**Product**
An unmanned pallet stacker forklift for indoor use. It fetches, lifts and sets down pallets without a driver.

**Who needs it**
Warehouses and factories that run the trucks themselves, with their own technicians. They move pallets between floor, conveyor and low rack in narrow aisles.

**Goals**
- Carry 1,400 kg at a load centre of 600 mm and lift it to 1,600 mm.
- Travel laden at 1.0 m/s or more; lift laden at 0.1 m/s or more.
- Work 8 hours on a charge at a mean draw of 450 W.
- 200 trucks a year.

**Must fit**
- Pallets of 1,000 × 1,200 mm, entered from the 1,000 mm face: two openings 100 mm high and 300 mm wide, with a 150 mm block between. No boards cross the floor under them.
- Doors 2,100 mm high, at any fork height without a load.
- The site's 24 V, 60 A floor chargers, used without help: two sprung contacts 200 mm apart that rise to 60 mm.

**Limits**
- No wider than the pallet.
- At most 500 mm of truck behind the load.
- Turning radius 1,300 mm at most.
- 750 kg at most with its battery.

**Environment**
- Dry halls, 5 to 40 °C.
- Concrete floors with slopes to 2% and dips of 3 mm; drive and steering must keep their grip.

**Safety**
- ISO 3691-4: people are detected all round, and the truck can be stopped by hand from either side.
- A power failure must not drop the load or let the truck roll.

**Upkeep**
- Two technicians with hand tools and a hoist can change the battery, drive and wheels on site.
- Wear parts are standard articles.

**Maker**
A builder of industrial trucks with fabrication, machining, coating and assembly, and suppliers of castings, forgings, extrusions, mouldings, rubber, gears, hydraulics and electronics.

The designer's answer:

**What 1,400 kg at 600 mm does to a 750 kg truck**

The payload weighs 13.7 kN, about twice the truck's weight. Either its centre of mass stays between the wheels or the truck needs ballast. The door limits the mast, and the 100 mm pallet opening limits everything under the load.

| Choice | Alternative | Why it loses |
|---|---|---|
| Legs under the forks | Counterweight | Even with all its mass 500 mm behind the load, balance takes 1,400 × 600 / 500 = 1,680 kg |
| | Legs outside the pallet | Wider than 1,000 mm |
| One steered drive wheel | Two wheels driven at different speeds | The leg tips would need swivelling wheels, and there is no height for them |
| Two rams with chains, 1:2 | Rams acting directly | 1,510 mm of stroke ends above 3 m, over the door |
| | One ram in the middle | It blocks the view of the front scanner and the lidar |

**Fitting forks and legs into 100 mm**

Each leg is a 120 × 60 mm box, 15 mm off the floor. Each fork is an inverted channel, 156 × 75 mm, that drops over its leg with 5 mm a side. Lowered, its top is at 90 mm.

The load rollers stand 714 mm ahead of the carriage plate, beyond the load centre. With a wheelbase of 985 mm they take 871/985 = 88% of the payload, 6.1 kN each. They are 80 mm high, so each fork has a window above its roller.

At the heel each fork sees 6.87 kN × 0.6 m = 4.1 kN m. Its 8 mm top and two 12.7 mm webs have a second moment of area of 1.65 million mm⁴; 4.1 kN m × 49 mm / that gives 123 MPa at the lower edge, against S355's 355. The heel is let 23 mm into a milled notch and welded at both faces. The top flares there, so that the main weld runs on past the webs.

**A single-stage mast under a 2,100 mm door**

At full lift the upper guide roller reaches 1,600 + 356 + 39 = 1,995 mm, which is the rails' top. The lower roller stops 2 mm above the leg. That leaves 330 mm between them. The load hangs 647 mm ahead of the chains; with the carriage the moment is about 9.1 kN m, or 9.1 / (2 × 0.33) = 13.8 kN on each roller. Contact pressure on the track is estimated at 720 MPa, which leaves an S355 rail little margin.

Each 107 mm channel takes half the moment: 4.55 kN m / 63,200 mm³ = 72 MPa.

Fully raised, the carriage plate's top edge stands at 1,600 + 289 = 1,889 mm. The head's front edge ends 25 mm above it, at 1,914; a lower one would have the plate pass it at 3 mm, with fingers between. The soffit and the head's side walls start 25 mm behind the plate.

**Depth: drive below, battery above**

The mast ends at x = 109 mm, the drive wheel sweeps 248 mm behind it, and the base ends at 393. So the traction motor stands upright over the wheel and the battery lies above it. The motor doesn't turn with the steering, which spares its cables.

Sprung casters stand on both sides. Each spring presses with 13 mm × 72 N/mm = 940 N and gives at least 4.2 mm at its wheel before a tube makes the caster a rigid foot.

**Forces needed and available**

| Axis | Needed | Available |
|---|---|---|
| Drive | 2,080 kg × 9.81 × (2% slope + 2% rolling) × 0.115 m = 94 N m | 4.8 N m × 24 × 0.94 = 108 N m, 320 peak |
| Steering at rest | 7 kN × 0.7 × 75 mm / 4 = 92 N m, with the whole rear load on the wheel | 140 N m through 122.5:1, 245 peak |
| Lift | (1,400 + 130 kg) × 9.81 = 15.0 kN, plus friction, to be measured | Two 40 mm rods at 13 MPa, halved by the chains: 16.3 kN, 18.8 peak at 15 MPa |

At 115 mm/s the rams need 2,513 mm² × 57.5 mm/s = 8.7 l/min; the 2.2 kW pack gives 9. Each chain carries 7.5 kN.

The steering pinion wears, so it is a catalogue gear, 20 mm wide, of C45 with hardened teeth. At 245 N m they carry 245 × 30 / 105 / 0.03 m = 2.33 kN. That gives 2,330 N / (20 mm × 2 mm × 0.36) = 162 MPa at the root, against 305 for C45 even unhardened. The flanks see about 750 MPa, which hardened teeth bear; the slewing ring's flanks are to be tested.

A 6 N m spring brake gives 6 × 24 / 0.115 = 1.25 kN at the tyre; on the 2% slope the laden truck needs 2,080 kg × 9.81 × 2% = 0.41 kN. Check and holding valves trap the oil, and each ram has a burst valve.

**Making 200 a year**

This volume suits cut plate and welding jigs. Machining goes mainly where rails, forks and bearings need it.

| Pieces | Material | Process | What it asks of the shape |
|---|---|---|---|
| Deck, carriage plate | S355, 32 mm | Flame-cut, notches milled | Notches open to one edge, relieved corners |
| Forks, brackets, shelves, ties | S355 | Laser-cut, welded | Flat outlines, holes away from seams |
| Legs, rails | S355 | Sawn section, machined | Constant section |
| Drive plate | S355, 19 mm | Laser-cut, bored | Both motor seats in one set-up |
| Yokes, pulleys, pins | C45 | Milled or turned | Pulley tread hardened, bearing seats ground |
| Covers | DC01 | Laser-cut, bent, rolled | One bend direction per sheet where possible |
| Antenna pod | ABS | Moulded | 1° draft; lets radio through |
| Charging shoes | Copper on acetal | Cut, milled | Flush screws |

Wheels, bearings, gearbox, slewing ring, steering pinion, motors, rams, power pack, chains, battery, drives and sensors are bought.

**Seeing people from under the deck**

Three safety scanners hang through the deck and scan 67 mm above the floor: one on each flank and one between the legs. A fourth looks out at the rear, 123 mm up. The lift runs only while the fields round the body are clear. Two stop buttons sit on the console.

Two flashing lamps on the head warn those whom the loudspeaker doesn't reach. They flash as long as the truck is switched on. The antenna pod would hide a single one from people within 4.5 m on its other side; with one on each side, eyes at 1,650 mm see a lamp from 1.6 m away.

**Cables and hoses**

The carriage cable runs over the far pulley on the chain's pitch circle, so it moves with the chain and doesn't slip. Head cables climb beside the rails. Three hoses meet at one tee on the far wall.

**Assembly and repair**

The frame is welded and the mast straightened before coating. Wheels, drive unit, carriage, rams, chains and post covers follow, then hydraulics, electrics, battery and the other covers.

The door opens with one screw. The 58 kg battery slides out 160 mm to two stops, where a hoist reaches its eyes. With console, battery, tray, tee, sensor hub and rear scanner off, the drive unit lifts and leaves to the rear. Chains are set through windows in the carriage plate. Over each caster lie twelve shims of 0.5 mm; one comes out for each 0.5 mm that the drive tyre wears.

**Check against the brief**

| Target | Verdict |
|---|---|
| 1,400 kg at 600 mm | Met by calculation: 123 MPa in the forks against 355; roller tracks and fork welds to be tested |
| Lift 1,600 mm | Met: 90 + 1,510 = 1,600 mm |
| Laden travel 1.0 m/s, lift 0.1 m/s | Met: 3,000 rpm / 24 × 0.723 m = 90 m/min or 1.5 m/s, held to 1.2; lift 0.115 m/s |
| 8 h at 450 W | Met with a new battery: 24 V × 180 Ah / 450 W = 9.6 h. Below 83% of its capacity it misses and must be changed |
| Pallet openings | Met: 10 mm over the forks, 16 mm beside the flares |
| 2,100 mm door | Met: 2,055 mm to the top of the lamps, at every fork height |
| Width within 1,000 mm | Met: 830 mm |
| 500 mm behind the load | Met: 431 mm |
| Turning radius 1,300 mm | Met: about 1,170 mm at 90° of steering |
| 750 kg | Not shown yet: 680 kg by estimate, to be weighed |
| Floor chargers | Met with the forks raised for travel, so that the carriage plate clears the contacts: shoes 200 mm apart, 50 mm above the floor; running onto their square edges to be tested, and if the contacts catch, shoes and insulators need ramps |
| Slope 2%, dips 3 mm | Slope met: 108 N m against 94. Dips not shown yet: shims of 0.5 mm, one out per 0.5 mm of wear, leave at least 4.2 − 0.5 = 3.7 mm of caster travel, where shims of 1.5 mm would leave 2.7 and miss by 0.3. How much of the 3.7 mm the tyre's flattening under load takes has to be measured; if over 0.7, the bump tubes must be shortened and the spring sleeves on them lengthened by as much |
| Conveyor and low rack | Open: the legs need free floor under both, 80 mm high; the buyer has to be asked |
| 200 a year | Welding and machining hours per truck have to be worked out |
| 5 to 40 °C | To be tested |
| ISO 3691-4 | Missed: people ahead of the lowered carriage plate and the legs aren't all detected, and fingers aren't kept out of the mast window; the rest to be tested |
| Stop from either side | Met: two buttons |
| Power failure | Met by valves, and by the brake with 1.25 kN against 0.41; to be tested |
| Changes on site, standard wear parts | Changes to be tried. Wheels, bearings, chains and the steering pinion are standard; missed for the charging shoes, the yokes' sliding pads, the battery's slide strips and the chain pulleys, which are made to drawing. Would the buyer accept stocked spares for these four? |

**Where it is weak**

- Full motor torque needs 2.8 kN of grip; unladen, the drive wheel may carry only an estimated 2.4 kN, and slips first. The drive must limit its torque then; the 2% slope and 2% rolling resistance take only 680 kg × 9.81 × 4% = 267 N.
- The mast window has no screen. Finger safety there rests on the scanners. A fixed screen must close the window as far up as the lidar's view allows; how high that is, and whether hands still reach the carriage above it, has to be worked out.
- The lowered carriage plate shades the view forward, and the legs shade two strips. The lowered forks stand at scan height too, so further safety scanners must look over forks and legs; their places have to be worked out.
- A load that stands higher than the head hides the flashing lamps from the front. A lower one hides them from people close ahead: with its top at 1,900 mm, from those within 2.2 m of it. A warning light that shows ahead of the load must be added before release.
- Laden at full lift, the truck starts to lean on its springs at an estimated 9% of side slope.

**Fingers at the mast, feet ahead of the forks**

The model that follows doesn't yet have the window's screen, the further scanners or the warning light ahead of the load. All three hold up its release, and so do the buyer's answers on the spares and on the free floor under conveyor and rack.

design.py (build123d, millimetres) builds the pieces and their assembly, and ends with product, the parts list, where each made piece names the folder of its shop programs. Its other words: bodies: what moves as one, the first standing still; joins: how the copies of a body hold; joints: a tree, each at 0 in the pose drawn; stops: copies that meet at the end of a range; couples: gears, screws, belts and cables; rolls: how it runs on the floor; springs: their two ends; cables: drawn only; order: each copy with the way it comes from, and how far; show: about six seconds of the product at work; along: threaded on before the wire is fixed; carries: the load of its use; yearly: how many are made in a year; spec: the ratings, loads, sizes and flows of such a product; drives: what moves each axis; tools: tool points with their payload; unit: two parts of one bought reducer or screw; tolerances: datums, sizes and fits that matter, by piece. Part 1 of 4:

FILE: design.py
"""Unmanned pallet stacker, 1400 kg at 600 mm, 1600 mm lift.

x runs from the fork tips to the screen and is 0 at the front of the posts; the near side is -y."""
import math

from build123d import *


# Stock sheet and plate
T1, T2, T3, T5, T6, T8, T10, T13, T19, T32 = 1.52, 1.9, 3.04, 4.76, 6, 7.94, 9.53, 12.7, 19.05, 31.75
COVER_BEND, LEAD_IN, POST_T = 2, 0.5, 2.28
PITCH = {3: 0.5, 4: 0.7, 5: 0.8, 6: 1, 8: 1.25, 10: 1.5, 12: 1.75, 16: 2}
CLEAR = {3: 3.4, 4: 4.5, 5: 5.5, 6: 6.6, 8: 9, 10: 11, 12: 13.5}
SIDES = (-1, 1)
RELIEF_D = 16  # in the corners of milled notches
FINGER_GAP = 25  # ISO 13854

# Base and legs
LEG_Y, LEG_W, LEG_H, LEG_WALL, LEG_R = 241, 120, 60, 8, 10
LEG_TIP, LEG_END, LEG_SLOT, LEG_SLOT_R = -777, 150, 74, 10
DECK_Z = 75
DECK_TOP = DECK_Z + T32
COVER_Z = DECK_TOP + 1.5  # the covers hang on the rails, clear of the deck
DECK_FRONT, DECK_HALF, DECK_CREASE, DECK_REAR, DECK_R = -3, 415, 138, 393, 150
DECK_JIG_HOLES = [(x, s * 160) for x in (30, 75) for s in SIDES]  # hold the deck on the mill and in the welding jig
FACET = 24  # plan angle of the flanks of base and body
SKIRT_Z, SKIRT_INSET, SKIRT_END, SKIRT_BEND = 24, 16, 270, 6
SCAN_SLIT = 16
SKIRT_TOP = DECK_Z - SCAN_SLIT  # the flank scanners look out through a slit under the rim
STAY_X, STAY_H, SKIRT_TAB, SKIRT_TAB_AT, SKIRT_SLOT = 100, 30, 16, 160, 10  # each side skirt comes off by two screws, to wipe its scanner
SKIRT_SCREW_Z = (SKIRT_Z + SKIRT_TOP) / 2
REAR_SKIRT_X, REAR_SKIRT_HALF = 374, 82
ROLLER_X, ROLLER_D, ROLLER_W = -752, 80, 99
PIN_D, PIN_PLAY, AXLE_L = 20, 0.02, 120
BEARING_D, BEARING_W, PULLEY_BEARING_W, BEARING_RING, SHIM_T = 47, 14, 20.6, 28.6, 2  # sealed 6204 and 3204, shim rings DIN 988
SEAT_D = BEARING_D - 0.02  # the middle of N7, as the outer rings turn under load
SPACER_D, SPACER_BORE, SPACER_COLLAR, SPACER_NECK = 27, 21, 40, 1.5  # the collar centres it in the hub for the axle

# Mast
HEIGHT = 2000
MAST_X, RAIL_Y, RAIL_DEEP, RAIL_W, RAIL_WALL, RAIL_TOP = 55.5, 256, 107, 46, 14, 1995  # the track is the standard 78.7 +-0.5 for a combined roller of 77.7
RAIL_FRONT, RAIL_REAR, RAIL_OUT = MAST_X - RAIL_DEEP / 2, MAST_X + RAIL_DEEP / 2, RAIL_Y + RAIL_W
RAIL_SCREW_Y = RAIL_OUT - RAIL_WALL / 2
POST_HALF, POST_TOP, POST_LIP = 398, 1850, 18
POST_FOOT_Y, POST_FOOT_H = 330, 40  # the cover's flange stops short of the ram's hose and the rail's root weld
POST_SCREW_Z, CONSOLE_SCREW_Z, HEAD_SCREW_Z = (600, 1230, 1830), (380, 1010), (1925, 1965)
POST_CABLE_Y, POST_CABLE_Z, GROMMET_D = 318, (440, 1150), 22
CLIP_X, CLIP_OUT, CLIP_SCREW, CLIP_T = 89, 5, 13, 1.6  # P-clips for 6 mm cable, their screws to the rear, out of the yoke pads' way
CLIP_Z = {-1: (1260, 1520, 1780), 1: (560, 1260, 1520, 1780)}  # near and far rail
BULKHEAD_X, BULKHEAD_TOP, BULKHEAD_SHOULDER = RAIL_REAR - T10, 1290, 1150
# The rails are clamped to gauge bars between their webs, stitched to the bulkhead from both faces in turn, and straightened until their gauge changes by 1 at most.
STITCHES, STITCH_L, STITCH_RELIEF, RAIL_GAP = 5, 80, 2, 1
TIE_X, TIE_EAR_Y, TIE_EAR_Z = RAIL_REAR - T13, 212, 1822

# Head and pod
HEAD_Z, HEAD_HALF, HEAD_SIDE, HEAD_REAR, HEAD_REAR_HALF = 1810, 410, 110, 226, 204
HEAD_FRONT = RAIL_FRONT - T3 - T2
LAMP_X, LAMP_Y, LAMP_D, LAMP_H, LAMP_TAIL = 155, 215, 50, 55, 30  # one on each side of the pod, so that it never hides both
NOTCH_Z, NOTCH_HALF = 1869, 201
POD_X, POD_REAR, POD_HALF, POD_TOP, POD_Z, POD_CLIP = 94, 257, 158, 2024, 1901, 40
POD_WALL, POD_R, POD_EDGE = 3, 6, 4
POD_DRAFT = 1  # the pod leaves its mould to the rear
POD_SCREWS = [(s * 110, z) for z in (1935, 1980) for s in SIDES]
ANTENNA_X, LIDAR_X, SOFFIT_SCREW_Y, TIE_CABLE_HOLE = 126, 60, (-160, 0, 160), (35, 1972)
LIDAR_SCREWS = [(x, y) for x in (-24, 24) for y in (-18, 18)]
LIDAR_DROP, LIDAR_NECK, LIDAR_NECK_WALL, LIDAR_NECK_R = 38, 60, 4, 6  # the whole dome hangs below the head

# Body
BODY_X, BODY_HALF, BODY_CREASE, BODY_REAR, BODY_R, BODY_TOP, SLOPE = RAIL_REAR + POST_T, 362, 206, 372, 130, 1300, 48
BODY_FLANGE, BODY_TAB = 14, 50
DOOR_Z, DOOR_TOP, DOOR_START, DOOR_R, DOOR_LAP = 141, 1074, 3, 35, 34
DOORWAY_TOP, HOOK_Y, HOOK_Z, HOOK_H, HOOK_DROP, HOOK_GAP = 1020, 190, (DOOR_Z + DOOR_LAP, 1030), 26, 14, T2 + 0.4
LOCK_AT, LOCK_Z = 20, 1000  # the door's one screw, on the far flank
BEZEL_HALF, BEZEL_TOP, BEZEL_PROUD, BEZEL_END = 158, 1316, 22, 213
BEZEL_BENDS = (4, 10, COVER_BEND)  # foot, knee and front
SCREEN_AT, SCREEN_W, SCREEN_H, CLINCH_HOLE = 107, 215, 145, 5.4
SCREEN_SCREWS = [(SCREEN_AT + u, s * 122) for u in (-62, 62) for s in SIDES]
STOP_AT, STOP_Y, STOP_HOLE, COLLAR_D, BUTTON_D = 67, 278, 22.5, 66, 48

# Carriage and forks; heights count from the forks' top faces
FORK_Z, FORK_LOW, FORK_HIGH = 1006, 90, 1600  # lowered, the forks enter the 100 mm opening of an open-bottomed 1000 x 1200 pallet
FORK_Y, FORK_W, FORK_WEB = LEG_Y, 156, T13
FORK_H = 75
FORK_ROOT, FORK_PLAY, FORK_WINDOW = 23, 0.15, (60, 106)  # the heel, welded in a gauge, reaches into a milled notch of the plate, the load roller into a window
FORK_L, FORK_TAPER, FORK_TIP_H, FORK_TIP_R = 1150, 380, 40, 30
FLARE_W, FLARE_L, FLARE_LAND, FLARE_R = 40, 55, 15, 25  # the fork's top flares against the plate, so that its weld runs on past the webs and the notch's reliefs
PLATE_REAR, PLATE_HALF, PLATE_ABOVE = -6, 400, 289
PLATE_BELOW = 70
HEAD_EDGE, HEAD_BACK = FORK_HIGH + PLATE_ABOVE + FINGER_GAP, PLATE_REAR + FINGER_GAP  # the head's front edge ends above the raised plate; what hangs lower starts behind it
HEEL_X = PLATE_REAR - T32
NOSE_X, NOSE_SENSOR_Z = HEEL_X - FORK_L + 45, -(FORK_TIP_H + T8) / 2
# The guide rollers stand as far apart as legs and head allow: 9.1 kN m puts 13.8 kN on each, and 720 MPa on the track.
BRACKET_Y, BRACKET_FRONT, BRACKET_KNEE, BRACKET_TOP, GUIDE_Z = 233, 22, 258, 390, (26, 356)  # the brackets stand 101 above the plate, in the rails' colour
BRACKET_REAR = RAIL_REAR - FINGER_GAP
GUIDE_D, GUIDE_W, GUIDE_STUB, GUIDE_AT = 77.7, 29, 40, 37
THRUST_D, THRUST_W, THRUST_HOLDER = 26, 14, 32
THRUST_PLAY, THRUST_RANGE, THRUST_SCREW_L = 0.5, 2, 35  # a screw sets each side thrust roller, in or out, at the mast's narrowest place
CHAIN_LUG_Z, WIRE_LUG_Z, CAMERA_Z, CARRIAGE_CABLE_Z = 83, 195, 110, 120
ANCHOR_WINDOW_W, ANCHOR_WINDOW_Z = 56, (100, 160)  # the chains are set with the forks propped up: a spanner through this window, a socket from below
JIG_HOLES = [(s * 110, -25) for s in SIDES]  # hold the plate on the mill and in the welding jig
CONDUIT_D, CONDUIT_WALL, CONDUIT_X, CONDUIT_L = 8, 1.5, -960, 850
CONDUIT_Y, CONDUIT_Z = FORK_Y - FORK_W / 2 + FORK_WEB + CONDUIT_D / 2, -T8 - CONDUIT_D / 2
STOP_LUG_W, STOP_LUG_H, STOP_LUG_TOP = 30, 50, 274
STOP_Z, STOP_Y0, STOP_W, STOP_H, STOP_T = FORK_HIGH + STOP_LUG_TOP, 200, 30, 70, 25
STOP_SCREWS = [(STOP_Y0 + STOP_W / 2, STOP_Z + z) for z in (20, 50)]
SWITCH_Y, SWITCH_LOW_Z, SWITCH_HIGH_Z = BRACKET_Y + 8, 121, FORK_HIGH + BRACKET_TOP - 15

# Rams, pulleys and chains, inside the posts
RAM_X, RAM_Y, RAM_D, ROD_D, RAM_L, RAM_FOOT, ROD_L, PORT_Z, PORT_TURN = 52, 350, 54, 40, 878, 30, 868, 16, 33
RAM_RESERVE = 2.5  # the carriage meets its stops before the rams do
RAM_SINK = 22.4  # ISO 10642 M10
STROKE = (FORK_HIGH - FORK_LOW) / 2 + 2 * RAM_RESERVE
ROD_Z = DECK_TOP + RAM_FOOT + RAM_RESERVE + (FORK_Z - FORK_LOW) / 2
YOKE_X, YOKE_Y, YOKE_H, YOKE_BASE, YOKE_PIN_Z, YOKE_R = 40, 70, 133, 26, 81, 10
PULLEY_D, PULLEY_TREAD, PULLEY_W, PULLEY_BORE, CHAIN_GROOVE, CABLE_GROOVE, CABLE_GROOVE_AT = 98, 74, 47, 41, 22, 6.5, 17
YOKE_GAP = PULLEY_W + 2 * SHIM_T + 0.5
PIN_HEAD_D, PIN_HEAD_T, PIN_L, CLIP_GROOVE_D, CLIP_GROOVE_W = 26, 3, 75, 19, 1.3  # groove to DIN 471
CLIP_GROOVE_Z = YOKE_Y + 0.2
CHAIN_H = 12  # leaf chain LH0844
CHAIN_R, CABLE_D = (PULLEY_TREAD + CHAIN_H) / 2, 6  # the carriage cable runs on the chain's pitch circle, so it doesn't slip
KEEPER_SCREWS = [(0, s * (YOKE_Y + YOKE_GAP) / 4) for s in SIDES]
PAD_L, PAD_H, PAD_T, PAD_SINK, PAD_SINK_D = 40, 26, 12, 6.5, 10  # the pad slides 1 off the rail's back and keeps the pulley square
PAD_SCREWS = [(s * 11, PAD_H / 2) for s in SIDES]
TENSIONER_L, TENSIONER_AT = 90, 22  # a socket passes it to the anchor's nut
PULLEY_Z = ROD_Z + ROD_L + YOKE_PIN_Z
SADDLE_Z, ANCHOR_RISE, ANCHOR_THREAD = 958, 65, 32  # 81 pitches of chain, and thread to take up two; the fixed anchor shows above the barrel, through the post's open front
CARRIAGE_CABLE_Y = RAM_Y + CABLE_GROOVE_AT
CARRIAGE_CLIPS = [(CARRIAGE_CABLE_Y, ANCHOR_WINDOW_Z[1] + 16, 90), (180, CARRIAGE_CABLE_Z, 0)]  # y, z and turn

# Drive unit
DRIVE_X, WHEEL_D, WHEEL_W, SWEEP_R = 233, 230, 75, 124
WHEEL_SCREWS = [(40, 72 * k) for k in range(5)]
SPUR_Y, SPUR_RATIO, BEVEL_RATIO = 65, 24 / 7, 7
RING_Z, RING_H, RING_RACE, MODULE, RING_TEETH, PINION_TEETH, BACKLASH = 272, 28, 150, 2, 105, 30, 0.12
PINION_Y = -MODULE * (RING_TEETH + PINION_TEETH) / 2
PINION_W, PINION_L, PINION_HUB_D, PINION_BORE, KEY_W, KEY_TO = 20, 35, 45, 16, 5, 10.3  # a catalogue gear, its hub in the drive plate's bore; keyway to DIN 6885
OUTER_SCREWS = [(91, a) for a in (0, 45, 135, 180, 225, 315)]
INNER_SCREWS = [(62, 60 * k) for k in range(6)]
SINK_D, SINK_DEEP = 15, 9
SHELF_TOP, SHELF_IN, SHELF_OUT, SHELF_REAR, TONGUE_X, TONGUE_Y = RING_Z + RING_H + 4, 140, 290, 362, 160, 108
DRIVE_PLATE_L, DRIVE_PLATE_W, MOTOR_PILOT, STEERING_PILOT = 240, 380, 80, 68
MOTOR_Z, MOTOR_D, MOTOR_H, BRAKE_H, SERVO_H = SHELF_TOP + T19, 140, 182, 42, 195
# The shelves are tapped and reamed loose, clear of their seams, and welded in on a jig plate. One dowel stands in a hole of the drive plate and one in a slot.
PLATE_SCREWS, PLATE_HOLE, THICK_WASHER = [(x, s * y) for x, y in ((-90, 125), (76, 157)) for s in SIDES], 13.5, 4
PLATE_DOWELS, DOWEL_D, DOWEL_L, DOWEL_PLAY, DOWEL_SLOT = [(100, s * 160) for s in SIDES], 10, 24, 0.2, 4
MOTOR_SCREWS = [(90, 45 + 90 * k) for k in range(4)]
# The brake holds the laden truck on 6%. Alone it stops the empty one at 0.20 g; that pitches at 0.32 g with the forks at travel height, and 0.21 g at full lift.
BRAKE_TORQUE, BRAKE_D, BRAKE_DISC_D = 6, 105, 77
BRAKE_SCREWS = [(45, 30 + 120 * k) for k in range(3)]
ENCODER_SCREWS = [(36, 0), (36, 180)]
STEERING_SCREWS = [(x, y) for x in (-37, 37) for y in (-37, 37)]
STEERING_SWITCHES = [(115, -29), (115, 209)]
GUARD_HALF, GUARD_IN, GUARD_OUT, GUARD_Z = 41, 106, 178, 259
WALL_Y, WALL_REAR, WALL_TOP = 195, 345, 1000
WALL_OUT = WALL_Y + T10

# Sprung casters
CASTER_X, CASTER_Y, CASTER_D, CASTER_W, CASTER_TRAIL, CASTER_H, CASTER_ROOM = 275, 226, 100, 50, 32, 129, 88
ROOM_X = CASTER_X + 2  # the wheel swings back as it rises
CASTER_SCREWS = [(x, y) for x in (-40, 40) for y in (-30, 30)]
CASTER_SHIMS, CASTER_SHIM_T = 12, 0.5  # one comes out for each 0.5 of wear on the drive tyre
ARM_W, ARM_Z = 84, CASTER_H + CASTER_SHIMS * CASTER_SHIM_T
ARM_TOP = ARM_Z + T19
BOSS_D, BOSS_BORE, BOSS_L, BUSH_L, BUSH_FLANGE = 36, 24, 96, 18, 2
PIVOT_X, PIVOT_Y, PIVOT_Z, LUG_W = 135, 220, ARM_TOP + BOSS_D / 2, 40
SPRING_D, SPRING_WIRE, SPRING_COILS, SPRING_PRELOAD = 48, 8, 9, 13  # 72 N/mm and 940 N
SPRING_L = SHELF_TOP - T13 - ARM_TOP
BUMP, BUMP_D, BUMP_WALL, SLEEVE_D, SLEEVE_WALL, SLEEVE_L, SLEEVE_SLOT = 6, 30, 9, 16, 2.5, 19, (28, 19.5)
BUMP_L = SPRING_L - BUMP

# Battery, hydraulics and electrics
TRAY_Z, TRAY_X, TRAY_FLANGE, TRAY_BEND, TRAY_SHIM = 615, 125, 45, 6, 1.6
TRAY_SCREWS = [(x, TRAY_Z - 32) for x in (165, 305)]
BATTERY_HALF, BATTERY_Z, BATTERY_TOP, BATTERY_SCREW_Z = 182, TRAY_Z + T6, 1000, (720, 860)
STEP_X, STEP_Z, BATTERY_PLUG_X = 288, 885, 318  # the plugs stand on a step of the battery, just behind the door
BATTERY_PLUGS = {"Battery plug": (-100, 96, 46, 100, {"plus": (0, -32), "minus": (0, 32), "control": (10, 9), "CAN": (10, -9)}),
                 "Charge plug": (60, 68, 34, 80, {"plus": (0, -20), "minus": (0, 20)})}  # y, width, depth, height, leads
STRIP_Y, STRIP_W, STRIP_SINK, STRIP_SCREW_X = 140, 30, 11, (155, 315)
RUNNER_L, RUNNER_W, RUNNER_H = 60, 9, 24  # the battery's runners slide under two rails, up to two stops
RAIL_BAR, BATTERY_RAIL_Z = 10, BATTERY_Z + RUNNER_H + 2
BATTERY_STOP_SCREW_Z = (BATTERY_Z + 10, BATTERY_Z + 34)
PUMP_X, PUMP_Y, PUMP_Z = 185, 276, 745
PUMP_SCREWS = [(PUMP_X + x, PUMP_Z) for x in (-41, 41)]
TEE_X, TEE_Z, TEE_T, CROSS_HOSE_X = 315, 545, 28, 132
TEE_STUB = 26  # its whole thread stands inside the wall
MOTOR_CABLE_X, MOTOR_CABLE_Z = DRIVE_X - 87, MOTOR_Z + 155
WALL_BUSHES = [(MOTOR_CABLE_X, MOTOR_CABLE_Z), (150, 375)]  # near and far
HOSE_BUSH_X, HOSE_BUSH_D = 138, 34  # passes the hose's G3/8 swivel nut
TEE_SCREWS = [(TEE_X + 13, TEE_Z + z) for z in (-14, 14)]
POWER_Y, POWER_BOX = -WALL_OUT - T8, (113, 342, 575, 995)
POWER_SCREWS = [(x, z) for x in (125, 330) for z in (740, 983)]
CONTROL_X, CONTROL_BOX = RAIL_REAR + T8, (2 - RAIL_Y, RAIL_Y - 2, 1120, BULKHEAD_TOP)  # it closes the body above the bulkhead's shoulders
CONTROL_SCREWS = [(s * y, z) for s in SIDES for y, z in ((215, 1133), (160, 1270))]
BOARD_AT, BOARD_L, BOARD_W, BOARD_T, BOARD_R, STANDOFF_H = (160, 1200), 120, 80, 1.6, 3, 12
BOARD_HOLES = [(u * (BOARD_L / 2 - 5), v * (BOARD_W / 2 - 5)) for u in SIDES for v in SIDES]
BOARD_PLUGS = {"supply": (-30, 32), "pump": (30, -32), "hub": (-28, -32), "top switch": (30, 32)}
# Safety scanners hang head down through the deck and scan 67 above the floor: one on each flank, from the leg round to behind the body,
# and one between the legs. The truck travels with the forks raised 200. A fourth, behind the casters, scans 123 above the floor through the door's sill.
SAFETY_SCANNERS = [(184, -317, 0), (184, 317, 0), (55, 0, 90)]  # x, y and the turn of the bracket
SAFETY_SIZE, SAFETY_R, SAFETY_Z, SAFETY_BODY, SAFETY_HEAD, SAFETY_H = 80, 20, 135, 55, 70, 86
SAFETY_SCREWS = [(u * 22, v * 22) for u in SIDES for v in SIDES]
SAFETY_FOOT_SCREWS = [(-58, s * 22) for s in SIDES]
SCANNER_X, SCANNER_Y, SCANNER_Z, SCAN_BELOW, SCANNER_CABLE = 327, 141, 191, 68, (335, 111)
HANGER_SCREWS = [(y, SHELF_TOP - T13 / 2) for y in (149, 171)]
SILL_NOTCH = (-70, 198)  # the rear scanner looks out here, and is wiped through it
SHOE_X, SHOE_Y, SHOE_L, SHOE_W, SHOE_R, SHOE_SINK, SHOE_PLAY = 45, 100, 50, 44, 6, 3, 0.6
INSULATOR_L, INSULATOR_W, INSULATOR_H, INSULATOR_SCREW = 62, 96, 20, 37
SHOE_SLEEVE_D, LUG_T, LUG_REACH, LUG_H = 14, 2, 15, 24
WIRE_X, WIRE_Y = 55, 180
FRONT_CABLE_HOLES = [(y, 362) for y in (-SHOE_Y, 0, 38, SHOE_Y - 25)]
KEY_X, KEY_Z = 165, 1215  # the key switch, on the far flank
EAR, EAR_T, PLUG_H = 14, 4.5, 10
SOCKET_OUT, OUTER_ROW, FAR_UNIT_X = 18, 40, 295
# Boxed units: middle on their wall, width, height, depth, sockets above, sockets below; a socket is its place along the unit, or that and its height off the wall
UNITS = {
    "Main contactor": ((165, 935), 60, 70, 55, {"in": 0, "coil": 20}, {"out": 0}),
    "DC converter": ((290, 935), 70, 70, 36, {"in": 22, "computer": -22, "safety": 0}, {}),
    "Fuse block": ((228, 815), 190, 50, 40, {"plus": -63, "pump plus": -21, "pump minus": -4, "minus": 13}, {"traction plus": -68, "traction minus": -38, "steering": 70}),
    "Traction drive": ((185, 640), 110, 110, 55, {"plus": -25, "minus": 5, "CAN": 37, "safe stop": (37, OUTER_ROW)}, {"motor": (-39, OUTER_ROW), "encoder": 30}),
    "Steering drive": ((299, 640), 56, 110, 55, {"CAN out": -19, "supply": -1, "CAN in": (19, OUTER_ROW), "torque off": (-19, OUTER_ROW)}, {"motor": 1, "encoder": 19}),
    "Pump controller": ((FAR_UNIT_X, 830), 70, 80, 55, {"motor": (25, OUTER_ROW), "plus": (2, OUTER_ROW), "minus": (-18, OUTER_ROW), "CAN": -24, "contactor": 24}, {"valve": (-20, OUTER_ROW), "pressure": (-5, 21)}),
    "Console junction box": ((FAR_UNIT_X, 965), 70, 40, 50, {"battery": -24, "converter": -8, "computer": 8, "safety": 24,
                                                             "screen": (-24, OUTER_ROW), "near stop": (-8, OUTER_ROW), "far stop": (8, OUTER_ROW), "key": (24, OUTER_ROW)}, {}),
    "Navigation computer": ((-135, 1200), 150, 110, 55, {"router": -55, "safety": 55}, {"drives": -60, "supply": -36, "battery": -12, "speaker": 10, "screen": 36, "pump": 60}),
    "Safety controller": ((24, 1200), 104, 110, 60, {"computer": -40, "supply": (-40, OUTER_ROW), "console": (8, OUTER_ROW), "board": 40},
                          {"steering angle": -40, "brake": -24, "fork scanner": -8, "speed": 8, "height": 24, "rear scanner": 40, "contactor": (-24, OUTER_ROW),
                           "near scanner": (-8, OUTER_ROW), "traction stop": (8, OUTER_ROW), "steering off": (24, OUTER_ROW), "far scanner": (40, OUTER_ROW)}),
    "Sensor hub": ((130, 440), 90, 40, 30, {"board": -28}, {"front switch": -30, "rear switch": -10, "carriage": 10, "bottom switch": 30}),
    "Loudspeaker": ((-125, 580), 70, 50, 30, {"in": (0, 8)}, {}),
    "Radio router": ((0, 1922), 110, 40, 34, {"computer": -35, "antenna": 0, "lidar": 35}, {"near lamp": -35, "far lamp": 35}),
    "Carriage junction box": ((-110, 170), 80, 40, 30, {"hub": 20}, {"near": -28, "far": 0, "camera": 28}),
}


def sin(a):
    return math.sin(math.radians(a))


def cos(a):
    return math.cos(math.radians(a))


def tan(a):
    return math.tan(math.radians(a))


def polar(pattern):
    return [(r * cos(a), r * sin(a)) for r, a in pattern]


def mirrored(half):
    """An outline from its half at +y."""
    return [(x, -y, *r) for x, y, *r in half] + half[::-1]


def outline(*points):
    """A closed sketch through (x, y) or (x, y, corner radius)."""
    corners = []
    for before, point, after in zip(points[-1:] + points, points, points[1:] + points[:1]):
        p, r = Vector(point[:2]), point[2] if len(point) > 2 else 0
        a, b = (Vector(before[:2]) - p).normalized(), (Vector(after[:2]) - p).normalized()
        half = a.get_angle(b) / 2
        corners.append((p + a * (r / tan(half)), p + (a + b).normalized() * (r / sin(half) - r), p + b * (r / tan(half))) if r else (p, None, p))
    with BuildSketch() as sketch:
        with BuildLine():
            for (start, middle, end), (following, _, _) in zip(corners, corners[1:] + corners[:1]):
                if middle is not None:
                    ThreePointArc(start, middle, end)
                if (following - end).length > 1e-6:
                    Line(end, following)
        make_face()
    face = sketch.faces()[0]
    return face if face.normal_at().Z > 0 else -face


def rectangle(x0, x1, y0, y1, r=0):
    return outline((x0, y0, r), (x1, y0, r), (x1, y1, r), (x0, y1, r))


def notch(width, depth):
    """A milled notch that opens toward -y from its seat at y = 0, with both corners relieved sideways."""
    with BuildSketch() as sketch:
        Rectangle(width, depth, align=(Align.CENTER, Align.MAX))
        with Locations(*[(s * width / 2, -RELIEF_D / 2) for s in SIDES]):
            Circle(RELIEF_D / 2)
    return sketch.sketch


def bent(t, *path):
    """The section of a bent sheet: path is one face, (x, y, inner radius) at each bend, and the metal lies to its left."""
    ways = [(Vector(b[:2]) - Vector(a[:2])).normalized() for a, b in zip(path, path[1:])]
    near, far = [], []
    for point, a, b in zip(path, ways[:1] + ways, ways + ways[-1:]):
        shift = Vector(-a.Y - b.Y, a.X + b.X) * (t / (1 + a.dot(b)))
        radii = (0, 0) if len(point) < 3 else (point[2] + t, point[2]) if a.cross(b).Z > 0 else (point[2], point[2] + t)
        near.append((*point[:2], radii[0]))
        far.append((point[0] + shift.X, point[1] + shift.Y, radii[1]))
    return outline(*near, *far[::-1])


def flank(half, crease, rear, r, inset=0):
    """The plan of base or body, inset: its crease, the corner behind it, and the middle of that corner's round."""
    corner = half - (rear - crease) * tan(FACET)
    return (crease - inset * tan(FACET / 2), half - inset), (rear - inset, corner - inset * tan(45 - FACET / 2)), (rear - r, corner - r * tan(45 - FACET / 2))


def gear(teeth):
    """An involute spur gear of 20 degrees with a tooth on +x."""
    pitch = MODULE * teeth / 2
    base, root, tip = pitch * cos(20), pitch - 1.25 * MODULE, pitch + MODULE
    involute = lambda r: math.degrees(math.sqrt(max((r / base) ** 2 - 1, 0)) - math.acos(min(base / r, 1)))
    half = lambda r: 90 / teeth - math.degrees(BACKLASH / 2 / pitch) + involute(pitch) - involute(r)
    with BuildSketch() as sketch:
        with BuildLine():
            for k in range(teeth):
                rise, fall, following = (polar([(r, 360 * n / teeth + s * half(r)) for r in (root, pitch, tip)]) for n, s in ((k, -1), (k, 1), (k + 1, -1)))
                ThreePointArc(*rise)
                RadiusArc(rise[2], fall[2], -tip)
                ThreePointArc(*fall[::-1])
                RadiusArc(fall[0], following[0], -root)
        make_face()
    return sketch.sketch


def block(x0, x1, y0, y1, z0, z1, r=0, mode=Mode.ADD):
    extrude(Plane.XY.offset(z0) * rectangle(x0, x1, y0, y1, r), z1 - z0, mode=mode)


def boss(d, z0, z1, points=((0, 0),), plane=Plane.XY, mode=Mode.ADD):
    with Locations(plane.offset(z0)), Locations(*points):
        Cylinder(d / 2, z1 - z0, align=(Align.CENTER, Align.CENTER, Align.MIN), mode=mode)


def bore(d, z0, z1, points=((0, 0),), plane=Plane.XY):
    boss(d, z0, z1, points, plane, Mode.SUBTRACT)


def holes(d, points=((0, 0),), plane=Plane.XY):
    with Locations(plane), Locations(*points):
        Hole(d / 2)


def seat(d, t, points=((0, 0),)):
    """Bores through a plate, with a lead-in at its top face."""
    with Locations((0, 0, t)), Locations(*points):
        CounterSinkHole(d / 2, d / 2 + LEAD_IN, counter_sink_angle=90)


def pin_holes(x, z, half):
    """The reamed holes for a pin along y, with a lead-in at both outer faces."""
    with Locations(*[Plane((x, s * half, z), z_dir=(0, s, 0)) for s in SIDES]):
        CounterSinkHole(PIN_D / 2, PIN_D / 2 + LEAD_IN, depth=half, counter_sink_angle=90)


def tapped(m, depth, points, plane):
    """Blind threads into the face that plane lies on, drilled three pitches deeper."""
    core, drilled = (m - PITCH[m]) / 2, depth + 3 * PITCH[m]
    bore(m, -depth, 0, points, plane)
    bore(2 * core, -drilled, 0, points, plane)
    with Locations(plane.offset(-drilled)), Locations(*points):
        Cone(0, core, core / tan(59), align=(Align.CENTER, Align.CENTER, Align.MAX), mode=Mode.SUBTRACT)


def turned(*profile, mode=Mode.ADD):
    """Revolves a half section of (radius, z) about z."""
    revolve(Plane.XZ * outline(*profile), Axis.Z, mode=mode)


def hexagon(flats, z0, z1, mode=Mode.ADD):
    extrude(Plane.XY.offset(z0) * outline(*polar([(flats / 2 / cos(30), 60 * k) for k in range(6)])), z1 - z0, mode=mode)


def ears(name):
    """The two screw holes of a boxed unit, on its wall."""
    (u, v), width = UNITS[name][:2]
    return [(u + s * (width + EAR) / 2, v) for s in SIDES]


UP, DOWN, FRONT, REAR, NEAR, FAR = (0, 0, 1), (0, 0, -1), (-1, 0, 0), (1, 0, 0), (0, -1, 0), (0, 1, 0)
SLOPE_PLANE = Plane((BODY_CREASE, 0, BODY_TOP), x_dir=(cos(SLOPE), 0, -sin(SLOPE)), z_dir=(sin(SLOPE), 0, cos(SLOPE)))
LOCK_PLANE = Plane((BODY_CREASE + LOCK_AT * cos(FACET), BODY_HALF - LOCK_AT * sin(FACET), LOCK_Z), x_dir=UP, z_dir=(sin(FACET), cos(FACET), 0))
SKIRT_R, SKIRT_CENTRE = DECK_R - SKIRT_INSET, flank(DECK_HALF, DECK_CREASE, DECK_REAR, DECK_R)[2]
SKIRT_END_ANGLE = math.degrees(math.asin((SKIRT_END - SKIRT_CENTRE[1]) / SKIRT_R))
SKIRT_CREASE = flank(DECK_HALF, DECK_CREASE, DECK_REAR, DECK_R, SKIRT_INSET)[0]
TAB_X, TAB_Y = SKIRT_CREASE[0] + SKIRT_TAB_AT * cos(FACET), SKIRT_CREASE[1] - SKIRT_TAB_AT * sin(FACET)
TAB_PLANES = [Plane((TAB_X, s * TAB_Y, SKIRT_SCREW_Z), x_dir=UP, z_dir=(sin(FACET), s * cos(FACET), 0)) for s in SIDES]
RAIL_NOTCH_Y, RAIL_NOTCH = (RAIL_OUT + RAIL_GAP + TIE_EAR_Y) / 2, (RAIL_OUT + RAIL_GAP - TIE_EAR_Y, RAIL_REAR - DECK_FRONT)
FORK_NOTCH = (FORK_W + 2 * FORK_PLAY, PLATE_BELOW)
CARRIAGE_CLIP_SCREWS = [(y - CLIP_SCREW * sin(a), z + CLIP_SCREW * cos(a)) for y, z, a in CARRIAGE_CLIPS]
POWER_UNITS = ["Main contactor", "DC converter", "Fuse block", "Traction drive", "Steering drive"]
CONTROL_UNITS = ["Navigation computer", "Safety controller"]
BULKHEAD_UNITS = ["Sensor hub", "Loudspeaker"]
FAR_UNITS = ["Pump controller", "Console junction box"]
SAFETY_DECK_SCREWS = [(x + u * cos(a) - v * sin(a), y + u * sin(a) + v * cos(a)) for x, y, a in SAFETY_SCANNERS for u, v in SAFETY_FOOT_SCREWS]
STRIP_SCREWS = [(x, s * STRIP_Y) for s in SIDES for x in STRIP_SCREW_X]
CAMERA_SCREWS = [(s * 62, CAMERA_Z) for s in SIDES]
WIRE_SCREWS = [(WIRE_X + s * 34, WIRE_Y) for s in SIDES]
INSULATOR_SCREWS = [(SHOE_X, s * SHOE_Y + y) for s in SIDES for y in (-INSULATOR_SCREW, INSULATOR_SCREW)]


# ---------------------------------------------------------------- Frame, one weldment

def make_deck():
    crease, corner, _ = flank(DECK_HALF, DECK_CREASE, DECK_REAR, DECK_R)
    with BuildPart() as deck:
        with BuildSketch():
            add(outline(*mirrored([(DECK_FRONT, DECK_HALF, 3), (*crease, 10), (*corner, DECK_R)])))
            with Locations(*[(RAIL_REAR, s * RAIL_NOTCH_Y) for s in SIDES]):  # rails and roller brackets reach down to the legs
                add(notch(*RAIL_NOTCH), rotation=-90, mode=Mode.SUBTRACT)
            for s in SIDES:
                add(rectangle(DECK_FRONT - 10, 12, s * (CONDUIT_Y - 10), s * RAIL_Y, 4), mode=Mode.SUBTRACT)  # and so do the forks' cables
            with BuildSketch(mode=Mode.SUBTRACT):  # room for the wheels to swivel
                with Locations((DRIVE_X, 0)):
                    Circle(SWEEP_R)
                with Locations(*[(ROOM_X, s * CASTER_Y) for s in SIDES]):
                    Circle(CASTER_ROOM)
                add(rectangle(DRIVE_X, ROOM_X + CASTER_ROOM, -CASTER_Y, CASTER_Y))
                with Locations(*[(x, y) for x, y, _ in SAFETY_SCANNERS]):
                    RectangleRounded(SAFETY_SIZE + 4, SAFETY_SIZE + 4, SAFETY_R)
                add(rectangle(MAST_X, DRIVE_X, -SAFETY_R, SAFETY_R))
                for x, y, _ in SAFETY_SCANNERS[:2]:
                    add(rectangle(ROOM_X - CASTER_ROOM + 2, x + SAFETY_SIZE / 2 + 2, math.copysign(CASTER_Y, y), y))
            with Locations(*[(SHOE_X, s * SHOE_Y) for s in SIDES]):
                Circle(24, mode=Mode.SUBTRACT)
        extrude(amount=T32)
        with Locations(Plane((0, 0, 0), x_dir=REAR, z_dir=DOWN)), Locations(*[(RAM_X, s * RAM_Y) for s in SIDES]):  # the rams' screws lie flush, out of the scan
            CounterSinkHole(CLEAR[10] / 2, RAM_SINK / 2, counter_sink_angle=90)
        holes(CLEAR[8], DECK_JIG_HOLES)
        tapped(5, 10, WIRE_SCREWS + SAFETY_DECK_SCREWS, Plane.XY.offset(T32))
        tapped(6, 12, INSULATOR_SCREWS, Plane((0, 0, 0), x_dir=REAR, z_dir=DOWN))
    return deck.part


def make_leg():
    inner, axle_z = LEG_W / 2 - LEG_WALL, ROLLER_D / 2 - DECK_Z + LEG_H / 2
    with BuildPart() as leg:
        with BuildSketch(Plane.YZ.offset(LEG_TIP)):
            RectangleRounded(LEG_W, LEG_H, LEG_R)
            RectangleRounded(2 * inner, LEG_H - 2 * LEG_WALL, LEG_R - LEG_WALL, mode=Mode.SUBTRACT)
        extrude(amount=LEG_END - LEG_TIP)
        block(LEG_TIP - 20, LEG_TIP + LEG_SLOT, -inner, inner, -LEG_H, LEG_H, LEG_SLOT_R, Mode.SUBTRACT)
        pin_holes(ROLLER_X, axle_z, LEG_W / 2)  # reamed through both walls, so the axle's end shows in the side
        bore(5, LEG_TIP, ROLLER_X, [(s * (LEG_W - LEG_WALL) / 2, axle_z) for s in SIDES], Plane.YZ)  # set screws
    return leg.part


def make_side_skirt():
    (crease_x, half), _, (x, y) = flank(DECK_HALF, DECK_CREASE, DECK_REAR, DECK_R, SKIRT_INSET)
    middle = (SKIRT_END_ANGLE + 90 - FACET) / 2
    reach = SKIRT_R / cos(middle - SKIRT_END_ANGLE)
    with BuildPart() as skirt:
        extrude(bent(T5, (x + SKIRT_R * cos(SKIRT_END_ANGLE), SKIRT_END), (x + reach * cos(middle), y + reach * sin(middle), SKIRT_R - T5),
                     (crease_x, half, SKIRT_BEND), (0, half, SKIRT_BEND), (0, LEG_Y + LEG_W / 2 + 2)), SKIRT_TOP - SKIRT_Z)
        holes(CLEAR[6], [(STAY_X, SKIRT_SCREW_Z - SKIRT_Z)], Plane.XZ.offset(-half))
        with BuildSketch(TAB_PLANES[1]), Locations((-SKIRT_Z, 0)):
            SlotOverall(SKIRT_SLOT, CLEAR[6], rotation=90)
        extrude(amount=-T5, mode=Mode.SUBTRACT)
    return skirt.part


def make_skirt_tab():  # hangs the side skirt's rear end from the deck
    with BuildPart() as tab:
        block(-STAY_H / 2, DECK_Z - SKIRT_SCREW_Z, -SKIRT_TAB / 2, SKIRT_TAB / 2, 0, T8)
        holes(6)
    return tab.part


def make_skirt_stay():  # carries the side skirt from the leg, below the scan
    with BuildPart() as stay:
        block(LEG_Y + LEG_W / 2, SKIRT_CREASE[1] - T5, -STAY_H / 2, STAY_H / 2, 0, T13)
        tapped(6, 12, [(0, T13 / 2)], Plane.YZ.offset(SKIRT_CREASE[1] - T5))
    return stay.part


def make_rear_skirt():
    with BuildPart() as skirt:
        block(-REAR_SKIRT_HALF, REAR_SKIRT_HALF, SKIRT_Z, DECK_Z, 0, T5)
    return skirt.part


def mast_rail(clips):
    """The far rail, with threads for cable clips at these heights."""
    half = RAIL_DEEP / 2
    with BuildPart() as rail:
        block(-half, half, -RAIL_W, 0, DECK_Z, RAIL_TOP)
        block(RAIL_WALL - half, half - RAIL_WALL, -RAIL_W, -RAIL_WALL, DECK_Z, RAIL_TOP, mode=Mode.SUBTRACT)
        tapped(6, 12, [(-RAIL_WALL / 2, z) for z in POST_SCREW_Z + CONSOLE_SCREW_Z], Plane.YZ.offset(half))
        tapped(6, 12, [(RAIL_WALL / 2, z) for z in HEAD_SCREW_Z], Plane((-half, 0, 0), x_dir=NEAR, z_dir=FRONT))
        tapped(5, 8, [(MAST_X - CLIP_X - CLIP_SCREW, z) for z in clips], Plane((0, 0, 0), x_dir=FRONT, z_dir=FAR))
    return rail.part


def make_far_rail():
    return mast_rail(CLIP_Z[1])


def make_near_rail():
    with BuildPart() as rail:
        add(mast_rail(CLIP_Z[-1]))
        mirror(about=Plane.XZ, mode=Mode.REPLACE)
    return rail.part


def make_bulkhead():  # ties the rails and closes the body
    pitch, neck = (BULKHEAD_SHOULDER - DECK_TOP - STITCH_L) / (STITCHES - 1), BRACKET_Y - T19 - FINGER_GAP
    half = [(RAIL_Y, DECK_TOP), (RAIL_Y, BULKHEAD_SHOULDER), (neck, BULKHEAD_SHOULDER, 10), (neck, BULKHEAD_TOP, 5)]  # fingers on the console's edge don't reach the shoulders
    with BuildPart() as plate:
        with BuildSketch():
            add(outline(*half, *[(-y, *rest) for y, *rest in half[::-1]]))
            with Locations((0, (DECK_TOP + BULKHEAD_SHOULDER) / 2)), GridLocations(2 * RAIL_Y, pitch, 2, STITCHES - 1):
                Rectangle(2 * STITCH_RELIEF, pitch - STITCH_L, mode=Mode.SUBTRACT)
        extrude(amount=T10)
        holes(GROMMET_D, FRONT_CABLE_HOLES)
        with Locations(UNITS["Loudspeaker"][0]), GridLocations(20, 20, 3, 2):
            Hole(5.25)
        for y in range(-120, 121, 60):  # the battery's vents
            block(y - 5.5, y + 5.5, 720, 880, 0, T10, 5.5, Mode.SUBTRACT)
        holes(5, [p for name in BULKHEAD_UNITS for p in ears(name)] + CONTROL_SCREWS)
        holes(12, [(SWITCH_Y, SWITCH_LOW_Z)])
    return plate.part


def make_top_tie():
    with BuildPart() as tie:
        half = [(TIE_EAR_Y, NOTCH_Z + T2, 6), (TIE_EAR_Y, TIE_EAR_Z, 3), (RAIL_Y, TIE_EAR_Z), (RAIL_Y, HEIGHT - T2)]
        extrude(outline(*half, *[(-y, *rest) for y, *rest in half[::-1]]), T13)
        holes(8, [(s * y, z) for s in SIDES for y, z in STOP_SCREWS])
        holes(5, ears("Radio router"))
        holes(12, [(SWITCH_Y, SWITCH_HIGH_Z)])
        holes(GROMMET_D, [TIE_CABLE_HOLE])
        tapped(6, 12, [(y, T13 / 2) for y in SOFFIT_SCREW_Y], Plane.XZ.offset(-NOTCH_Z - T2))
    return tie.part


def make_shelf():  # carries the drive plate and takes the caster's spring
    with BuildPart() as shelf:
        with BuildSketch():
            add(outline((RAIL_REAR, TONGUE_Y), (TONGUE_X, TONGUE_Y, 10), (TONGUE_X, SHELF_IN, 10),
                        (DRIVE_X - 36, SHELF_IN, 3), (DRIVE_X - 36, 172, 20), (DRIVE_X + 36, 172, 20), (DRIVE_X + 36, SHELF_IN, 3),
                        (SHELF_REAR, SHELF_IN, 3), (SHELF_REAR, 235, 20), (SHELF_REAR - 52, SHELF_OUT, 20), (BODY_X + 4, SHELF_OUT, 3),
                        (BODY_X + 4, RAIL_Y - 2), (RAIL_REAR, RAIL_Y - 2)))
            with Locations((CASTER_X, CASTER_Y)):
                SlotOverall(*SLEEVE_SLOT, mode=Mode.SUBTRACT)
        extrude(amount=T13)
        holes(10, [(DRIVE_X + x, y) for x, y in PLATE_SCREWS if y > 0])
        holes(DOWEL_D - 0.02, [(DRIVE_X + x, y) for x, y in PLATE_DOWELS if y > 0])
        tapped(5, 10, [(y, T13 / 2) for y, _ in HANGER_SCREWS], Plane.YZ.offset(SHELF_REAR))
    return shelf.part


def side_wall():
    """What both side walls have."""
    with BuildPart() as wall:
        extrude(outline((RAIL_REAR, SHELF_TOP), (WALL_REAR, SHELF_TOP), (WALL_REAR, WALL_TOP, 15), (RAIL_REAR, WALL_TOP)), T10)
        holes(6, TRAY_SCREWS)
        tapped(5, 12, [(z, T10 / 2) for z in BATTERY_SCREW_Z + BATTERY_STOP_SCREW_Z], Plane.YZ.offset(WALL_REAR))
    return wall.part


def make_near_wall():
    with BuildPart() as wall:
        add(side_wall())
        block(172, 330, 445, 568, 0, T10, 12, Mode.SUBTRACT)  # way for the motors' cables
        holes(GROMMET_D, WALL_BUSHES[:1])
        holes(HOSE_BUSH_D, [(HOSE_BUSH_X, TEE_Z)])
        holes(5, POWER_SCREWS)
    return wall.part


def make_far_wall():
    with BuildPart() as wall:
        add(side_wall())
        holes(GROMMET_D, WALL_BUSHES[1:] + [(TEE_X, TEE_Z)])
        holes(CLEAR[10], PUMP_SCREWS)
        holes(5, TEE_SCREWS + [p for name in FAR_UNITS for p in ears(name)])
    return wall.part


def make_battery_rail():
    with BuildPart() as rail:
        block(TRAY_X + RUNNER_L, WALL_REAR - 2, -RAIL_BAR / 2, RAIL_BAR / 2, -RAIL_BAR / 2, RAIL_BAR / 2)
    return rail.part


def make_pivot_lug():
    top = SHELF_TOP - T13 - PIVOT_Z
    with BuildPart() as lug:
        extrude(outline((-LUG_W / 2, top), (-LUG_W / 2, -LUG_W / 2, 15), (LUG_W / 2, -LUG_W / 2, 15), (LUG_W / 2, top)), T10)
        holes(PIN_D)
        bore(5, 0, LUG_W / 2, [(0, T10 / 2)], Plane.YZ)
    return lug.part


def make_pinion_guard():  # keeps fingers and litter from the steering's teeth
    top, corner = SHELF_TOP - T13, 2 * T3 + 1
    with BuildPart() as guard:
        extrude(Plane.XZ.offset(GUARD_IN) * bent(T3, (-GUARD_HALF, top), (-GUARD_HALF, GUARD_Z, T3), (GUARD_HALF, GUARD_Z, T3), (GUARD_HALF, top)), GUARD_OUT - GUARD_IN - corner)
        extrude(Plane.YZ * bent(T3, (-GUARD_OUT, top), (-GUARD_OUT, GUARD_Z, T3), (-GUARD_IN, GUARD_Z)), GUARD_HALF - corner, both=True)
    return guard.part


def make_ram_saddle():  # steadies the ram and anchors the chain
    with BuildPart() as saddle:
        extrude(outline((-22, RAIL_OUT - RAM_Y), (RAIL_REAR - RAM_X - 1, RAIL_OUT - RAM_Y), (RAIL_REAR - RAM_X - 1, 42, 6), (-22, 42, 6)), T19)
        holes(RAM_D + 0.6)
        holes(CLEAR[12], [(CHAIN_R, 0)])
        holes(10, [(CHAIN_R, TENSIONER_AT)])
    return saddle.part


def make_lift_stop():
    with BuildPart() as stop:
        block(-STOP_W / 2, STOP_W / 2, STOP_Z, STOP_Z + STOP_H, 0, STOP_T)
        holes(CLEAR[8], [(0, z) for _, z in STOP_SCREWS])
    return stop.part


# ---------------------------------------------------------------- Carriage, one weldment

def make_carriage_plate():
    with BuildPart() as plate:
        with BuildSketch():
            add(rectangle(-PLATE_HALF, PLATE_HALF, -PLATE_BELOW, PLATE_ABOVE, 5))
            with Locations(*[(s * FORK_Y, 0) for s in SIDES]):  # the forks' heels are let in and welded at both faces
                add(notch(*FORK_NOTCH), mode=Mode.SUBTRACT)
            for s in SIDES:
                add(rectangle(s * RAM_Y - ANCHOR_WINDOW_W / 2, s * RAM_Y + ANCHOR_WINDOW_W / 2, *ANCHOR_WINDOW_Z, 5), mode=Mode.SUBTRACT)
            add(rectangle(-45, 45, CAMERA_Z - 25, CAMERA_Z + 25, 10), mode=Mode.SUBTRACT)
            add(rectangle(200, RAM_Y, CARRIAGE_CABLE_Z - 20, CARRIAGE_CABLE_Z + 20, 10), mode=Mode.SUBTRACT)  # the cable passes the far rail
        extrude(amount=T32)
        holes(CLEAR[8], JIG_HOLES)
        tapped(5, 10, CAMERA_SCREWS + CARRIAGE_CLIP_SCREWS + ears("Carriage junction box"), Plane.XY.offset(T32))
    return plate.part


def make_roller_bracket():
    with BuildPart() as bracket:
        extrude(outline((PLATE_REAR, DECK_Z - FORK_LOW), (BRACKET_REAR, DECK_Z - FORK_LOW, 5), (BRACKET_REAR, BRACKET_TOP, 3),
                        (BRACKET_FRONT, BRACKET_TOP, 10), (RAIL_FRONT + 4, BRACKET_KNEE, 12), (PLATE_REAR, BRACKET_KNEE)), T19)
        seat(GUIDE_STUB, T19, [(MAST_X, z) for z in GUIDE_Z])
    return bracket.part

def make_stop_lug():
    with BuildPart() as lug:
        block(BRACKET_REAR - STOP_LUG_W, BRACKET_REAR, STOP_LUG_TOP - STOP_LUG_H, STOP_LUG_TOP, 0, T19, 2)
    return lug.part


def make_chain_lug():
    root = PLATE_REAR - RAM_X + CHAIN_R
    with BuildPart() as lug:
        extrude(outline((root, -25), (13, -25, 8), (13, 25, 8), (root, 25)), T19)
        holes(CLEAR[12])
    return lug.part


def make_wire_lug():
    with BuildPart() as lug:
        extrude(outline((PLATE_REAR - WIRE_X, -15), (10, -10, 8), (10, 10, 8), (PLATE_REAR - WIRE_X, 15)), T8)
        holes(CLEAR[5])
    return lug.part


def make_fork_top():
    edge, flare = FORK_W / 2, FORK_W / 2 + FLARE_W
    with BuildPart() as top:
        with BuildSketch():
            add(outline(*mirrored([(-FORK_L, edge, FORK_TIP_R), (-FLARE_L, edge, FLARE_R), (-FLARE_LAND, flare, 3), (0, flare), (0, edge), (FORK_ROOT, edge)])))
            with Locations((ROLLER_X - HEEL_X, 0)):
                RectangleRounded(*FORK_WINDOW, 8, mode=Mode.SUBTRACT)
        extrude(amount=T8)
    return top.part


def make_fork_web():
    tip = FORK_TIP_R - FORK_L
    with BuildPart() as web:
        extrude(outline((FORK_ROOT, -T8), (tip, -T8), (tip, -FORK_TIP_H, 15), (FORK_TAPER - FORK_L, -FORK_H, 200), (0, -FORK_H), (FORK_ROOT, -PLATE_BELOW)), FORK_WEB)
    return web.part


def make_fork_nose():
    with BuildPart() as nose:
        block(FORK_WEB - FORK_W / 2, FORK_W / 2 - FORK_WEB, -FORK_TIP_H, -T8, 0, T8)
        holes(12, [(0, NOSE_SENSOR_Z)])
    return nose.part


def make_fork_conduit():  # keeps the tip sensor's cable off the leg
    return tube(CONDUIT_D, CONDUIT_D - 2 * CONDUIT_WALL, CONDUIT_L)


# ---------------------------------------------------------------- Lift gear, axles and casters

def make_pulley_yoke():
    with BuildPart() as yoke:
        block(-YOKE_X / 2, YOKE_X / 2, -YOKE_Y / 2, YOKE_Y / 2, 0, YOKE_H)
        extrude(Plane.YZ * rectangle(-YOKE_GAP / 2, YOKE_GAP / 2, YOKE_BASE, 2 * YOKE_H, YOKE_R), YOKE_X, both=True, mode=Mode.SUBTRACT)
        pin_holes(0, YOKE_PIN_Z, YOKE_Y / 2)
        bore(16, 0, YOKE_BASE)
        tapped(5, 10, KEEPER_SCREWS, Plane.XY.offset(YOKE_H))
        tapped(5, 10, PAD_SCREWS, Plane.XZ.offset(YOKE_Y / 2))
    return yoke.part


def make_chain_keeper():  # closes the yoke 3 above the pulley's flanges
    with BuildPart() as keeper:
        block(-YOKE_X / 2, YOKE_X / 2, -YOKE_Y / 2 - 4, YOKE_Y / 2 + 4, 0, T5, 4)
        holes(CLEAR[5], KEEPER_SCREWS)
    return keeper.part


def make_yoke_pad():
    with BuildPart() as pad:
        block(-PAD_L / 2, PAD_L / 2, 0, PAD_H, 0, PAD_T)
        with Locations(Plane.XY.offset(PAD_T)), Locations(*PAD_SCREWS):
            CounterBoreHole(CLEAR[5] / 2, PAD_SINK_D / 2, PAD_SINK)
    return pad.part


PULLEY_GROOVES = [(0, CHAIN_GROOVE, PULLEY_TREAD), *[(s * CABLE_GROOVE_AT, CABLE_GROOVE, 2 * CHAIN_R - CABLE_D) for s in SIDES]]


def make_pulley():  # the chain's tread is hardened
    end, shoulder = PULLEY_W / 2, PULLEY_W / 2 - PULLEY_BEARING_W
    half = [(PULLEY_BORE / 2, shoulder), (SEAT_D / 2, shoulder), (SEAT_D / 2, end - LEAD_IN), (SEAT_D / 2 + LEAD_IN, end), (PULLEY_D / 2 - 0.5, end), (PULLEY_D / 2, end - 0.5)]
    with BuildPart() as pulley:
        turned(*mirrored(half))
        for middle, width, root in PULLEY_GROOVES:
            turned((root / 2, middle - width / 2), (PULLEY_D, middle - width / 2), (PULLEY_D, middle + width / 2), (root / 2, middle + width / 2), mode=Mode.SUBTRACT)
    return pulley.part


def make_pulley_pin():
    r, groove = (PIN_D - PIN_PLAY) / 2, CLIP_GROOVE_Z
    with BuildPart() as pin:
        turned((0, -PIN_HEAD_T), (PIN_HEAD_D / 2 - 0.5, -PIN_HEAD_T), (PIN_HEAD_D / 2, 0.5 - PIN_HEAD_T), (PIN_HEAD_D / 2, 0), (r, 0), (r, groove),
               (CLIP_GROOVE_D / 2, groove), (CLIP_GROOVE_D / 2, groove + CLIP_GROOVE_W), (r, groove + CLIP_GROOVE_W), (r, PIN_L - 1), (r - 1, PIN_L), (0, PIN_L))
    return pin.part


def make_axle():  # for the load rollers and the caster arms
    with BuildPart() as axle:
        Cylinder((PIN_D - PIN_PLAY) / 2, AXLE_L)
        chamfer(axle.edges().filter_by(GeomType.CIRCLE), 1)
    return axle.part


def tube(d, inside, length):
    with BuildPart() as piece:
        Cylinder(d / 2, length, align=(Align.CENTER, Align.CENTER, Align.MIN))
        holes(inside)
    return piece.part


def spacer(length):
    with BuildPart() as piece:
        boss(SPACER_D, 0, length)
        boss(SPACER_COLLAR, SPACER_NECK, length - SPACER_NECK)
        holes(SPACER_BORE)
    return piece.part


def make_roller_spacer():
    return spacer(ROLLER_W - 2 * BEARING_W)


def make_pulley_spacer():
    return spacer(PULLEY_W - 2 * PULLEY_BEARING_W)


def make_bump_tube():
    return tube(BUMP_D, BUMP_D - 2 * BUMP_WALL, BUMP_L)


def make_spring_sleeve():
    return tube(SLEEVE_D, SLEEVE_D - 2 * SLEEVE_WALL, SLEEVE_L)


def make_caster_spring():
    return tube(SPRING_D, SPRING_D - 2 * SPRING_WIRE, SPRING_L)


def make_arm_boss():
    with BuildPart() as hub:
        Cylinder(BOSS_D / 2, BOSS_L)
        holes(BOSS_BORE)
        chamfer(hub.edges().filter_by(GeomType.CIRCLE), 0.5)
    return hub.part


def make_caster_arm():
    with BuildPart() as arm:
        block(PIVOT_X - BOSS_D / 2 - CASTER_X, 54, -ARM_W / 2, ARM_W / 2, 0, T19, 10)
        holes(CLEAR[8], CASTER_SCREWS)
        holes(10)
    return arm.part


def make_caster_shim():
    with BuildPart() as shim:
        block(-52, 52, -ARM_W / 2, ARM_W / 2, 0, CASTER_SHIM_T, 8)
        holes(CLEAR[8], CASTER_SCREWS)
    return shim.part


# ---------------------------------------------------------------- Drive unit and body fittings

def make_drive_plate():
    with BuildPart() as plate:
        block(-DRIVE_PLATE_L / 2, DRIVE_PLATE_L / 2, -DRIVE_PLATE_W / 2, DRIVE_PLATE_W / 2, 0, T19, 12)
        seat(MOTOR_PILOT, T19)
        seat(STEERING_PILOT, T19, [(0, PINION_Y)])
        x, y = SCANNER_CABLE
        block(x - DRIVE_X - 10, DRIVE_PLATE_L, y - 10, y + 10, 0, T19, 10, Mode.SUBTRACT)
        holes(PLATE_HOLE, PLATE_SCREWS)
        with BuildSketch(), Locations(PLATE_DOWELS[1]):
            SlotCenterToCenter(DOWEL_SLOT, DOWEL_D + DOWEL_PLAY, rotation=90)
        extrude(amount=T19, mode=Mode.SUBTRACT)
        with Locations(Plane((0, 0, 0), x_dir=REAR, z_dir=DOWN)), Locations(*PLATE_DOWELS):
            CounterSinkHole((DOWEL_D + DOWEL_PLAY) / 2, DOWEL_D / 2 + 2 * LEAD_IN, counter_sink_angle=90)
        with Locations(Plane.XY.offset(T19)), Locations(*polar(INNER_SCREWS)):
            CounterBoreHole(CLEAR[8] / 2, SINK_D / 2, SINK_DEEP)
        holes(8, polar(MOTOR_SCREWS))
        holes(6, [(x, PINION_Y + y) for x, y in STEERING_SCREWS])
        holes(12, polar(STEERING_SWITCHES))
    return plate.part


def make_steering_pinion():
    with BuildPart() as pinion:
        extrude(gear(PINION_TEETH), PINION_W)
        boss(PINION_HUB_D, PINION_W, PINION_L)
        turned((0, 0), (PINION_BORE / 2 + 0.5, 0), (PINION_BORE / 2, 0.5), (PINION_BORE / 2, PINION_L - 0.5), (PINION_BORE / 2 + 0.5, PINION_L), (0, PINION_L), mode=Mode.SUBTRACT)
        block(0, KEY_TO, -KEY_W / 2, KEY_W / 2, 0, PINION_L, mode=Mode.SUBTRACT)
    return pinion.part


def make_battery_tray():
    half = WALL_Y - TRAY_SHIM
    with BuildPart() as tray:
        extrude(Plane.YZ.offset(TRAY_X) * bent(T5, (half, -TRAY_FLANGE), (half, 0, TRAY_BEND), (-half, 0, TRAY_BEND), (-half, -TRAY_FLANGE)), WALL_REAR - TRAY_X)
        holes(CLEAR[6], [(x, z - TRAY_Z) for x, z in TRAY_SCREWS], Plane.XZ)
        holes(4, STRIP_SCREWS)
    return tray.part


def make_slide_strip():
    with BuildPart() as strip:
        block(TRAY_X, WALL_REAR, -STRIP_W / 2, STRIP_W / 2, 0, T6, 4)
        with Locations(*[(x, 0, T6) for x in STRIP_SCREW_X]):
            CounterSinkHole(CLEAR[4] / 2, STRIP_SINK / 2, counter_sink_angle=90)
    return strip.part


def make_battery_stop():  # the battery stops here with its lifting eyes clear of the console
    with BuildPart() as stop:
        block(BATTERY_HALF + 2, WALL_OUT + 3, -21, 21, 0, T5, 3)
        holes(CLEAR[5], [(WALL_Y + T10 / 2, z - sum(BATTERY_STOP_SCREW_Z) / 2) for z in BATTERY_STOP_SCREW_Z])
    return stop.part
